We build gas panels for chip-making tools, and a pump-down or pressure upset can push gas back into a clean supply line.
We need an inline check valve with 1/4 in male face seal ends for these high purity lines.

1. It passes gas one way and shuts gas-tight against back flow, mounted in any position.
2. Volume is 10,000 a year. This is a premium product: purity and reliability come before price.
3. Both ends fit our line: 9/16-18 UNF-2A thread, sealing bead on a 7.85 mm circle standing 0.4 mm proud, gasket 11.9 x 5.6 x 0.7 mm, bore 4.6 mm. The nut needs the first 15.7 mm from the sealing face.
4. The panel gap fixes the length between sealing faces at 45.7 ± 0.2 mm. The valve must stay within a 30 mm circle.
5. Line pressure reaches 180 bar at room temperature, forward or reverse. The body must not burst at four times that.
6. It opens by 0.1 bar, has a Cv of at least 0.6, and survives a forward drop of 10 bar across it.
7. Gases are dry nitrogen, argon, helium and hydrogen. Machined wetted metal is 0.3 µm Ra or smoother. There is no lubricant, no shedding of particles and no pocket that slows purging.
8. It works from -10 °C and withstands baking of the line at 150 °C and low pressure.
9. It must not leak outward during its life. We do not repair valves in place.
10. Fitters hold it with their 7/8 in (22.22 mm) spanner, and the flow direction must stay readable.
11. The maker is a precision turning shop. Small moulds and press tools are affordable, tools for shaped body blanks are not, and nobody has time to adjust valves one by one.

**Design reasoning**

**What 14.3 mm of body has to do**

The two line ends take 15.7 mm each, so 45.7 mm leaves 14.3 mm for the seat, the moving part, its spring and its travel limit. I size for 207 bar, 15% above the line.

Three loads matter:
- Back pressure on an 8.8 mm sealing circle: 20.7 MPa x 60.8 mm² = 1.26 kN.
- A forward drop of 10 bar on a 10.8 mm poppet: 1 MPa x 91.6 mm² = about 90 N.
- Opening by 0.1 bar on the same circle: 0.01 MPa x 60.8 mm² = 0.6 N at most. The spring must be very soft beside the other two loads.

**One weld instead of a body that opens**

A screwed body would fit inside the 30 mm circle, but it would need a second seal, which can age and leak outward, and a thread beside the gas. Since nobody repairs the valve in place, opening it gains nothing. Two 316L halves are butted and welded all round without filler, where the wall is 1.35 mm between a 19 mm bore and a 21.7 mm barrel.

At 207 bar the end force on the 19 mm bore is 5.9 kN. Over 86 mm² of wall that is 68 MPa. Hoop stress is 20.7 x 9.5 / 1.35 = 146 MPa if the thin ring stood alone, below 316L's yield of 170 MPa.

A step of 20.5 mm by 0.4 mm, with 0.05 mm of play, centres the halves and melts into the weld. A turned lip 0.2 mm high on the two halves feeds the bead. The root lies open to the gas stream, so purging reaches it.

**A poppet that slides on nothing**

A coil spring would need a guide for the poppet, and a sliding guide sheds particles. A flat disc spring does both jobs: its three spiral arms are soft along the axis and stiff across it. The poppet's rim stays 2.6 mm from the 16 mm chamber wall.

The spring is 0.2 mm C-22 nickel alloy strip, cold rolled to a yield of 1000 MPa. Its arms are 0.8 mm wide and sweep 285°. I estimate 0.6 N/mm, to be measured. The rubber lip holds the hub back 0.4 mm at rest, so preload is 0.6 x 0.4 = 0.24 N and the valve opens at 0.24 / 60.8 = 0.004 MPa, or 0.04 bar. The poppet and seal weigh about 1.6 g, or 0.016 N, so mounting position hardly matters.

**Rubber to seal, steel to carry**

A bare metal seat would not seal gas with 0.24 N behind it. An O-ring would leave gas trapped in its groove. I mould and bond an FKM ring onto the poppet, keyed in a dovetail undercut. Its lip stands 0.4 mm beyond the poppet's steel face.

Back pressure squeezes the lip by 0.4 mm of its 1.6 mm height, or 25%, and then the steel lands on the seat. The steel bears from 5.6 to 7.0 mm diameter, which is 13.9 mm², so 1.26 kN gives 91 MPa. If the squeezed lip seals at its outer edge, at 10.1 mm, the load is 1.66 kN and the stress 120 MPa, still below yield.

**Lift, and what ends it**

The lip must lift 16.6 / (π x 8.8) = 0.6 mm to match the area of the 4.6 mm bore. I machine for 0.9 mm and expect weld shrinkage to take about 0.1 mm. At 0.8 mm the lip passes 22 mm² and the edge of the seat 21 mm².

The spring cannot end the travel: 90 N on 0.6 N/mm would ask for 150 mm. The poppet's 3.6 mm tail therefore lands on a separate stop, a 1.2 mm 316L plate with a solid middle of 7.3 mm. Six 3.4 mm holes pass 54 mm². Six notches in the rim let gas sweep the stop's socket. A cone then leads the gas into the outlet bore.

**Preload kept out of the weld**

Clamping the spring between the halves would save staking, but opening pressure could then be tested only after welding, when a bad valve is scrap. The spring's rim is staked onto a shoulder in the inlet body instead. Seat and shoulder are bored in one chucking, so turned depths set the preload and nobody adjusts it. The stop is staked into the outlet body, where forward load goes into solid metal and the stakes only retain it.

**How each piece is made**

- **Inlet body:** turned from 22.22 mm hexagon bar, so the spanner flats come as drawn. The thread runs out into a neck and inside corners keep the tool's radius.
- **Outlet body:** turned from round bar. The flow arrow is engraved 0.15 mm deep, so it cannot wear off like ink.
- **Both bodies:** beads are form-ground, then the bodies are electropolished to 0.25 µm Ra.
- **Poppet:** rim, boss and stem are turned together so seal and spring run true. It is then held on its tail and faced, and electropolished before moulding.
- **Seal:** compression moulded on the primed poppet. The 10.4 mm rubber leaves 0.2 mm of the 10.8 mm rim bare for the mould to shut on.
- **Spring:** laser cut flat and electropolished. The slots between arms are 0.46 mm, over twice the thickness, and nothing is formed.
- **Stop:** pierced and blanked in a compound die, then tumbled to take off the burrs and electropolished. The narrowest web is 1.84 mm, 1.5 times the thickness.

Gaskets and nuts belong to the line. Bar, strip and rubber compound are bought.

**Order of assembly**

1. Mould the seal on the poppet and clean every piece.
2. Put the spring's hub over the stem and stake the stem into a collar.
3. Lay poppet and spring in the inlet body, stake the rim, and test opening pressure while the chamber is open.
4. Stake the stop into the outlet body, with the stakes between its notches.
5. Butt the halves, purge with argon and weld between chill clamps.
6. Polish off the heat tint, passivate, then test opening, resealing and helium leakage.

**Check against the brief**

1. *One way, any position:* preload is about 15 times the poppet's weight. If depth errors take 0.3 mm of the 0.4 mm, 0.06 N remains, still over three times the weight. Tightness is to be tested, above all at very low back pressure, where little presses on the lip.
2. *Volume and price:* the processes suit 10,000 a year; not costed.
3. *Line ends:* met. The bead covers 6.25 to 9.45 mm, inside the gasket's ring.
4. *Size:* the circle is met, with the hexagon's corners on 25.7 mm. The length is 45.7 mm as machined and an estimated 45.6 mm after shrinkage, which leaves 0.1 mm for turning errors; to be measured.
5. *Pressure:*
   - The weld and seat figures hold at 207 bar. Inside corners of the body may reach an estimated 240 MPa and yield locally.
   - In reverse, the poppet's 0.8 mm rim shares its load with the rubber, so this needs a proof test.
   - At 720 bar the weld ring alone would see 507 MPa, above 316L's strength of about 485 MPa. It relies on the thicker walls 3.2 mm apart on either side. Counting only the ring and the 2.4 mm length of 1.85 mm socket wall beside it, pressure on 9.5 x 3.2 + 9 x 2.4 = 52.0 mm² of lengthwise section is held by 1.35 x 3.2 + 1.85 x 2.4 = 8.76 mm² of wall, so the mean hoop stress is 72 x 52.0 / 8.76 = 427 MPa. Burst is to be tested on welded samples before release.
6. *Flow:*
   - Opening is at 0.04 bar, or 0.07 bar with 0.3 mm of extra preload, both from the estimated spring rate; tested on every valve.
   - No passage is smaller than the bore. Cv is estimated at 0.74, to be tested.
   - At a drop of 10 bar I estimate 113 MPa in the stop, against a yield of 170 MPa, and 510 MPa in the spring's arms, against 1000 MPa; to be tested.
7. *Purity:* no lubricant and no sliding contact. Finish is to be measured. Thin crevices remain under the staked rims and hub, so purge time and particles are to be tested.
8. *Temperature:* FKM is post-cured at 220 °C, well above the bake. Sealing after bakes and at -10 °C is to be tested.
9. *Outward leakage:* one weld and no body seal; helium tested on every valve.
10. *Fitting:* met, with 22.22 mm flats 6.3 mm long and an engraved arrow.
11. *Shop limits:* met. Bodies come from bar, tooling is one small mould, one small die, staking punches and weld clamps, and nothing is adjusted.

The main price of this layout is rubber 6 mm from a weld. I estimate 90 °C at the seat with chill clamps and over 400 °C without, so the clamps are essential and their effect must be measured.

design.py (build123d, millimetres) builds the pieces and their assembly, and ends with product, the parts list, where each made piece names the folder of its shop programs. Its other words: bodies: what moves as one, the first standing still; joins: how the copies of a body hold; joints: a tree, each at 0 in the pose drawn; holds_by: the pair that keeps a setting, or hand, or load; flexible: thin and springy; stops: copies that meet at the end of a range; springs: their two ends; order: each copy with the way it comes from, and how far; show: about six seconds of the product at work; set: formed after fitting; flexes: a piece that bends as the hinge; part_of: the larger machine; in_place: wound, tied or threaded where it sits; yearly: how many are made in a year; spec: the ratings, loads, sizes and flows of such a product.

FILE: design.py
"""All-welded check valve with 1/4 in male face seal ends. Gas flows from the hexagon toward the barrel."""
from math import cos, degrees, radians, sin, tan

from build123d import *


LENGTH = 45.7

# Both ends: face seal 1/4 male, thread 9/16-18 UNF-2A; lengths count from the bead's crest
END_L = 15.7
THREAD_D, PITCH, THREAD_END = 14.29, 1.411, 12.2
BEAD_D, BEAD_W, BEAD_H = 7.85, 1.6, 0.4
TIP_D, TIP_L, TIP_CHAMFER = 11.7, 3.1, 0.4
NOSE_D, NOSE_L = 12.2, 4.8
NECK_D, NECK_R = 12.1, 0.5
MOUTH_D = 5.4
BORE_D, MOUTH_L = 4.6, 1.5  # the mouth tapers into the bore

# Centre body
HEX_AF, HEX_L, HEX_BEVEL = 22.22, 6.3, 15
BARREL_D = 21.7
SEAM_Z = 23.5
WELD_W, WELD_H = 2.0, 0.2  # a turned lip that the weld melts
RIPPLES, RIPPLE_BOW, RIPPLE_R = 180, 0.3, 0.05  # one for each pulse of the arc
ARROW_X, ARROW_ANGLE = 25.4, 22  # the tail of the arrow that tells the fitter which way the gas flows
ARROW_L, ARROW_W, ARROW_HEAD_L, ARROW_HEAD_W = 3.8, 0.5, 1.5, 1.0
ARROW_DEPTH = 0.15
EDGE = 0.2

# Poppet and its bonded seal; lengths count from the poppet's face
POPPET_D, POPPET_RIM = 10.8, 0.8
BOSS_D, BOSS_Z = 5.4, 3.2  # carries the spring's hub, with the arms clear of the poppet's back
FACE_D, FACE_LAND = 7.2, 0.3  # the steel face that carries back pressure
KEY_D, KEY_L, KEY_R = 6.2, 1.2, 0.25  # dovetail groove for the rubber
STEM_D, STEM_PLAY, COLLAR_D, COLLAR_L = 4.2, 0.1, 4.8, 0.25  # the stem is staked into a collar over the hub
TAIL_D, POPPET_L = 3.6, 6.3  # the tail lands on the stop
SEAL_D, SEAL_SETBACK = 10.4, 0.15
LIP_D, LIP_W, SQUEEZE = 8.8, 1.3, 0.4  # the squeeze is a quarter of the rubber's height
LIFT = 0.9  # of the lip; the weld's shrinkage takes about 0.1 of it

# Disc spring and stop
DISC_D, HUB_D = 17.8, 5.6  # the rims clear the tool's radius in their sockets
SPRING_T = 0.2  # 0.6 N/mm; the lip holds the hub back by SQUEEZE, so 0.24 N of preload: it cracks at 0.04 bar
ARMS, ARM_W, ARM_SWEEP = 3, 0.8, 285
ARM_GAP, FOOT_W, FOOT_R = 0.7, 1.5, 0.4  # where an arm meets hub and rim
STOP_T, PORTS, PORT_D, PORT_CIRCLE = 1.2, 6, 3.4, 10.7
VENT_D = 3.0  # notches through which the gas sweeps the stop's socket

# Chamber; the spring is staked into the inlet body and the stop into the outlet body
SEAT_Z, SEAT_CHAMFER = 17.6, 0.5
CHAMBER_D, SOCKET_D = 16.0, 18.0
STAKES, STAKE_W, STAKE_L, STAKE_H = 6, 1.5, 0.4, 0.25
RECESS_L, CONE_ANGLE = 0.6, 20

# Butt joint: its root lies open in the gas stream, and the step that centres the halves melts into the weld
ROOT_D, STEP_D, STEP_L, STEP_PLAY = 19.0, 20.5, 0.4, 0.05

# Worked out from the sizes above
STROKE = SQUEEZE + LIFT
SHOULDER_Z = SEAT_Z + BOSS_Z
STOP_Z = SEAT_Z + POPPET_L + STROKE
INLET_L, OUTLET_L = SEAM_Z + STEP_L, LENGTH - SEAM_Z
OUTLET_SHOULDER_Z = LENGTH - STOP_Z - STOP_T
INLET_LEDGE_Z, OUTLET_LEDGE_Z = SHOULDER_Z + SPRING_T + 2 * STAKE_H, OUTLET_SHOULDER_Z + STOP_T + 2 * STAKE_H
CONE_Z = OUTLET_SHOULDER_Z - RECESS_L
CONE_L = (CHAMBER_D - BORE_D) / 2 * tan(radians(CONE_ANGLE))
HEX_CORNER_D = HEX_AF / cos(radians(30))
AXIS_H = HEX_AF / 2


def corner(sketch, d, z):
    """The corner of a half section at this diameter and length."""
    return sketch.vertices().sort_by_distance((d / 2, z, 0))[0]


def polar(r, angle):
    return r * cos(radians(angle)), r * sin(radians(angle))


def body_half(seam_z):
    """What both halves share: the male end, the barrel, the weld lip and the bore."""
    with BuildPart() as half:
        with BuildSketch(Plane.XZ) as section:
            with BuildLine():
                bead = ThreePointArc((BEAD_D / 2 - BEAD_W / 2, BEAD_H), (BEAD_D / 2, 0), (BEAD_D / 2 + BEAD_W / 2, BEAD_H))
                outside = Polyline(
                    bead @ 1,
                    (TIP_D / 2, BEAD_H),
                    (TIP_D / 2, TIP_L),
                    (NOSE_D / 2, TIP_L + (NOSE_D - TIP_D) / 2),
                    (NOSE_D / 2, NOSE_L),
                    (THREAD_D / 2, NOSE_L + (THREAD_D - NOSE_D) / 2),
                    (THREAD_D / 2, THREAD_END - (THREAD_D - NECK_D) / 2),
                    (NECK_D / 2, THREAD_END),
                    (NECK_D / 2, END_L),
                    (BARREL_D / 2, END_L),
                    (BARREL_D / 2, seam_z - WELD_W / 2))
                lip = ThreePointArc(outside @ 1, (BARREL_D / 2 + WELD_H, seam_z), (BARREL_D / 2, seam_z + WELD_W / 2))
                Polyline(lip @ 1, (BORE_D / 2, seam_z + WELD_W / 2), (BORE_D / 2, MOUTH_L), (MOUTH_D / 2, BEAD_H), bead @ 0)
            make_face()
            chamfer(corner(section, TIP_D, BEAD_H), TIP_CHAMFER)
            fillet(corner(section, NECK_D, END_L), NECK_R)
        revolve(axis=Axis.Z)
    return half.part


def socket_and_joint(shoulder_z, ledge_z, seam_z, step_d, face_z):
    """A half's room from the chamber outward: the disc's socket, the ledge for the stakes, the root and the stepped weld face."""
    return [(CHAMBER_D / 2, shoulder_z), (SOCKET_D / 2, shoulder_z), (SOCKET_D / 2, ledge_z), (ROOT_D / 2, ledge_z),
            (ROOT_D / 2, seam_z), (step_d / 2, seam_z), (step_d / 2, face_z), (BARREL_D, face_z), (BORE_D / 2, LENGTH)]


def staked_and_welded(blank, ledge_z, weld):
    """A half as it is in the valve: stakes pushed from the ledge over its disc, and ripples round the weld's middle."""
    toe_r = BARREL_D / 2 + 1.2 * RIPPLE_R  # a ripple fades out toward the bead's edges
    with BuildPart() as ripple:
        with BuildLine() as crescent:
            ThreePointArc((toe_r, 0, -WELD_W / 2), (BARREL_D / 2 + WELD_H, RIPPLE_BOW, 0), (toe_r, 0, WELD_W / 2))
        with BuildSketch(Plane(crescent.line @ 0.5, x_dir=(-1, 0, 0), z_dir=(0, 0, 1))):
            RegularPolygon(RIPPLE_R, 3)
        sweep()
    with BuildPart() as body:
        add(blank)
        with BuildSketch(Plane.XY.offset(ledge_z - STAKE_H)) as stakes:
            with PolarLocations(SOCKET_D / 2, STAKES):
                Rectangle(2 * STAKE_L, STAKE_W)
        extrude(amount=-STAKE_H)
        extrude(stakes.sketch, STAKE_H, mode=Mode.SUBTRACT)
        with Locations(weld), PolarLocations(0, RIPPLES):
            add(ripple.part, mode=Mode.SUBTRACT)
    return body.part


def inlet_blank():
    bevel = (HEX_CORNER_D - HEX_AF) / 2 * tan(radians(HEX_BEVEL))
    with BuildPart() as body:
        # Hexagon with bevelled corners
        with BuildSketch(Plane.XY.offset(END_L)):
            RegularPolygon(HEX_AF / 2, 6, major_radius=False)
        extrude(amount=HEX_L)
        with BuildSketch(Plane.XZ):
            Polygon((CHAMBER_D / 2, END_L), (HEX_AF / 2, END_L), (HEX_CORNER_D / 2, END_L + bevel),
                    (HEX_CORNER_D / 2, END_L + HEX_L - bevel), (HEX_AF / 2, END_L + HEX_L),
                    (CHAMBER_D / 2, END_L + HEX_L), align=None)
        revolve(axis=Axis.Z, mode=Mode.INTERSECT)
        add(body_half(SEAM_Z))
        # Flat seat, chamber, and the socket for the spring
        with BuildSketch(Plane.XZ) as room:
            Polygon((BORE_D / 2, SEAT_Z - SEAT_CHAMFER), (BORE_D / 2 + SEAT_CHAMFER, SEAT_Z), (CHAMBER_D / 2, SEAT_Z),
                    *socket_and_joint(SHOULDER_Z, INLET_LEDGE_Z, SEAM_Z, STEP_D, INLET_L), align=None)
            fillet(corner(room, CHAMBER_D, SEAT_Z), NECK_R)
            chamfer(corner(room, STEP_D, INLET_L), EDGE / 2)
        revolve(axis=Axis.Z, mode=Mode.SUBTRACT)
    return body.part


def make_inlet_body():
    return staked_and_welded(inlet_blank(), INLET_LEDGE_Z, Pos(0, 0, SEAM_Z))


def flow_arrow():
    """Points along x from its tail."""
    neck = ARROW_L - ARROW_HEAD_L
    side = [(0, -ARROW_W / 2), (neck, -ARROW_W / 2), (neck, -ARROW_HEAD_W / 2)]
    return [*side, (ARROW_L, 0), *[(x, -y) for x, y in reversed(side)]]


def outlet_blank():
    step_d = STEP_D - STEP_PLAY
    with BuildPart() as body:
        add(body_half(OUTLET_L))
        shoulder = body.edges().filter_by(GeomType.CIRCLE).filter_by_position(Axis.Z, END_L - 0.01, END_L + 0.01)
        chamfer(shoulder.sort_by(SortBy.RADIUS)[-1], EDGE)
        # The cone that leads the gas into the bore, and the socket for the stop
        with BuildSketch(Plane.XZ) as room:
            Polygon((BORE_D / 2, CONE_Z - CONE_L), (CHAMBER_D / 2, CONE_Z),
                    *socket_and_joint(OUTLET_SHOULDER_Z, OUTLET_LEDGE_Z, OUTLET_L, step_d, OUTLET_L - STEP_L), align=None)
            fillet(corner(room, CHAMBER_D, CONE_Z), NECK_R)
            chamfer(corner(room, step_d, OUTLET_L), EDGE / 2)
        revolve(axis=Axis.Z, mode=Mode.SUBTRACT)
        with BuildSketch(Plane((0, BARREL_D / 2, LENGTH - ARROW_X), x_dir=(0, 0, -1), z_dir=(0, 1, 0))):
            Polygon(*flow_arrow(), align=None)
        extrude(amount=ARROW_DEPTH, both=True, mode=Mode.SUBTRACT)
    return body.part


def make_outlet_body():
    return staked_and_welded(outlet_blank(), OUTLET_LEDGE_Z, Location((0, 0, OUTLET_L), (180, 0, 0)))


def make_poppet(staked=True):
    hub_top = BOSS_Z + SPRING_T
    if staked:
        stem = [(STEM_D / 2, BOSS_Z), (STEM_D / 2, hub_top), (COLLAR_D / 2, hub_top), (COLLAR_D / 2, hub_top + COLLAR_L)]
    else:  # the same metal as a plain step that passes the hub
        stem_d = STEM_D - STEM_PLAY
        stem_l = ((STEM_D**2 - TAIL_D**2) * SPRING_T + (COLLAR_D**2 - TAIL_D**2) * COLLAR_L) / (stem_d**2 - TAIL_D**2)
        stem = [(stem_d / 2, BOSS_Z), (stem_d / 2, BOSS_Z + stem_l)]
    back = KEY_L + POPPET_RIM
    with BuildPart() as poppet:
        with BuildSketch(Plane.XZ) as section:
            Polygon((0, 0), (FACE_D / 2, 0), (FACE_D / 2, FACE_LAND), (KEY_D / 2, KEY_L), (POPPET_D / 2, KEY_L),
                    (POPPET_D / 2, back), (BOSS_D / 2, back), (BOSS_D / 2, BOSS_Z), *stem,
                    (TAIL_D / 2, stem[-1][1]), (TAIL_D / 2, POPPET_L), (0, POPPET_L), align=None)
            fillet([corner(section, KEY_D, KEY_L), corner(section, BOSS_D, back)], KEY_R)
            chamfer([corner(section, FACE_D, 0), corner(section, TAIL_D, POPPET_L)], EDGE / 2)
        revolve(axis=Axis.Z)
    return poppet.part


def make_poppet_seal():
    with BuildPart() as seal:
        with BuildSketch(Plane.XZ):
            with BuildLine():
                lip = ThreePointArc((LIP_D / 2 - LIP_W / 2, SEAL_SETBACK), (LIP_D / 2, -SQUEEZE), (LIP_D / 2 + LIP_W / 2, SEAL_SETBACK))
                Polyline(lip @ 1, (SEAL_D / 2, SEAL_SETBACK), (SEAL_D / 2, KEY_L), (KEY_D / 2, KEY_L), (KEY_D / 2, SEAL_SETBACK), lip @ 0)
            make_face()
        revolve(axis=Axis.Z)
        add(make_poppet(), mode=Mode.SUBTRACT)
    return seal.part


def make_disc_spring():
    """Flat spring whose spiral arms load and centre the poppet. It is drawn free, with the poppet's lip SQUEEZE deep in the seat."""
    r0, r1 = HUB_D / 2 + ARM_GAP, CHAMBER_D / 2 - ARM_GAP - ARM_W
    hub_foot, rim_foot = degrees(FOOT_W / r0), ARM_SWEEP - degrees(FOOT_W / r1)

    def spiral(side, start, end):
        angles = [start + (end - start) * i / 16 for i in range(17)]
        return [polar(r0 + side + (r1 - r0) * a / ARM_SWEEP, a) for a in angles]

    with BuildSketch() as arm:
        with BuildLine():
            inner, outer = Spline(spiral(0, hub_foot, ARM_SWEEP)), Spline(spiral(ARM_W, 0, rim_foot))
            Polyline(inner @ 0, polar(HUB_D / 2 - EDGE, hub_foot), polar(HUB_D / 2 - EDGE, 0), outer @ 0)
            Polyline(inner @ 1, polar(CHAMBER_D / 2 + EDGE, ARM_SWEEP), polar(CHAMBER_D / 2 + EDGE, rim_foot), outer @ 1)
        make_face()
    with BuildPart() as spring:
        with BuildSketch() as disc:
            Circle(DISC_D / 2)
            Circle(CHAMBER_D / 2, mode=Mode.SUBTRACT)
            Circle(HUB_D / 2)
            with PolarLocations(0, ARMS):
                add(arm.sketch)
            Circle(STEM_D / 2, mode=Mode.SUBTRACT)
            fillet(disc.edges().filter_by(GeomType.LINE).vertices(), FOOT_R)
        extrude(amount=SPRING_T)
    return spring.part


def make_poppet_stop():
    with BuildPart() as stop:
        with BuildSketch() as plate:
            Circle(DISC_D / 2)
            with PolarLocations(DISC_D / 2, STAKES):
                Circle(VENT_D / 2, mode=Mode.SUBTRACT)
            fillet(plate.vertices(), STOP_T / 2)
            with PolarLocations(PORT_CIRCLE / 2, PORTS, 180 / PORTS):
                Circle(PORT_D / 2, mode=Mode.SUBTRACT)
        extrude(amount=STOP_T)
    return stop.part


def on_axis(x, way=1, turn=30):
    """A place on the valve's axis; the valve lies on a flat of its hexagon."""
    return Location((x, 0, AXIS_H), (0, 90 * way, turn))


if __name__ == "__main__":
    assembly = Compound(children=[
        on_axis(0) * make_inlet_body(),  # Inlet body-1
        on_axis(LENGTH, -1, 180 + ARROW_ANGLE) * make_outlet_body(),  # Outlet body-1
        on_axis(SEAT_Z) * make_poppet(),  # Poppet-1
        on_axis(SEAT_Z) * make_poppet_seal(),  # Poppet seal-1
        on_axis(SHOULDER_Z) * make_disc_spring(),  # Disc spring-1
        on_axis(STOP_Z + STOP_T, -1, 180 / STAKES + ARROW_ANGLE) * make_poppet_stop(),  # Poppet stop-1
    ])

STEEL = "stainless steel 316L"
THREADS = [{"male": True, "d": THREAD_D, "pitch": PITCH, "from": [0, 0, NOSE_L], "to": [0, 0, THREAD_END]}]
RATED_BAR = 207

product = {
    "name": "Face seal check valve, 1/4 in, all-welded",
    "yearly": 10000,
    "part_of": "high purity gas line",
    "pieces": {
        "Inlet body": {"folder": "inlet_body", "material": STEEL, "finish": "polished stainless steel", "threads": THREADS, "set": True},
        "Outlet body": {"folder": "outlet_body", "material": STEEL, "finish": "polished stainless steel", "threads": THREADS, "set": True},
        "Poppet": {"folder": "poppet", "material": STEEL, "finish": "stainless steel", "set": True},
        "Poppet seal": {"folder": "poppet_seal", "material": "rubber FKM", "finish": "black rubber"},
        # Bare strip, cold rolled to a yield of 1000 MPa
        "Disc spring": {"folder": "disc_spring", "material": "nickel alloy C-22", "finish": "stainless steel", "flexible": True},
        "Poppet stop": {"folder": "poppet_stop", "material": STEEL, "finish": "stainless steel"},
    },
    "bodies": {"body": ["Inlet body-1", "Outlet body-1", "Disc spring-1", "Poppet stop-1"],
               "poppet": ["Poppet-1", "Poppet seal-1"]},
    "joins": [["Outlet body-1", "Inlet body-1", "weld"],  # orbital pulsed TIG without filler, purged from the inlet, between chill clamps
              ["Poppet seal-1", "Poppet-1", "overmould"],
              ["Poppet-1", "Disc spring-1", "stake"],  # the hub, between boss and collar
              ["Inlet body-1", "Disc spring-1", "stake"],  # the rim; cracking is tested now, while the chamber is open
              ["Outlet body-1", "Poppet stop-1", "stake"]],  # pins in the ports set the punch's teeth between the vents
    # At 0 back pressure has squeezed the lip until the steel face lands; without pressure the poppet rests on its lip, at SQUEEZE
    "joints": [{"name": "lift", "type": "slide", "on": "body", "moves": "poppet", "flexes": "Disc spring-1",
                "at": [SHOULDER_Z, 0, AXIS_H], "axis": [1, 0, 0], "range": [0, STROKE], "holds_by": "load"}],
    "stops": [{"joint": "lift", "at": 0, "between": ["Poppet-1", "Inlet body-1"]},
              {"joint": "lift", "at": STROKE, "between": ["Poppet-1", "Poppet stop-1"]}],
    "springs": [{"copy": "Disc spring-1", "from": ["body", [SHOULDER_Z + SPRING_T, 0, AXIS_H]], "to": ["poppet", [SHOULDER_Z, 0, AXIS_H]]}],
    "order": [{"put": ["Inlet body-1"]},
              {"group": "sprung poppet", "steps": [{"put": ["Poppet-1"]}, {"put": ["Poppet seal-1"], "in_place": "poured"},
                                                   {"put": ["Disc spring-1"], "from": [1, 0, 0], "travel": 10}]},
              {"put": ["@sprung poppet"], "from": [1, 0, 0], "travel": 20},
              {"group": "outlet half", "steps": [{"put": ["Outlet body-1"]}, {"put": ["Poppet stop-1"], "from": [-1, 0, 0], "travel": 10}]},
              {"put": ["@outlet half"], "from": [1, 0, 0], "travel": 50}],
    "show": [{"move": {"lift": SQUEEZE}, "seconds": 1}, {"move": {"lift": STROKE}, "seconds": 2},
             {"move": {"lift": SQUEEZE}, "seconds": 2}, {"move": {"lift": 0}, "seconds": 1}],
    "spec": {
        "size": [LENGTH, HEX_CORNER_D, HEX_AF], "grams": 56, "bar": RATED_BAR, "range_c": [-23, 204],
        "mates": [["Inlet body-1", "face seal 1/4 male", [0, 0, AXIS_H], [-1, 0, 0]],
                  ["Outlet body-1", "face seal 1/4 male", [LENGTH, 0, AXIS_H], [1, 0, 0]]],
        "wetted": ["Inlet body-1", "Outlet body-1", "Poppet-1", "Poppet seal-1", "Disc spring-1", "Poppet stop-1"],
        "meets": ["N2", "Ar", "He", "H2"],
        "flows": [{"of": "nitrogen", "bar": RATED_BAR, "in": [2, 0, AXIS_H], "out": [LENGTH - 2, 0, AXIS_H],
                   "open": {"lift": STROKE}, "shut": {"lift": 0}, "bore": BORE_D}],
        # Line pressure, and a forward drop of 10 bar across the open poppet
        "loads": [{"in": "Inlet body-1", "bar": RATED_BAR}, {"in": "Outlet body-1", "bar": RATED_BAR},
                  {"on": "Poppet stop-1", "newtons": 90, "way": [1, 0, 0], "at": [STOP_Z, 0, AXIS_H]}],
    },
}
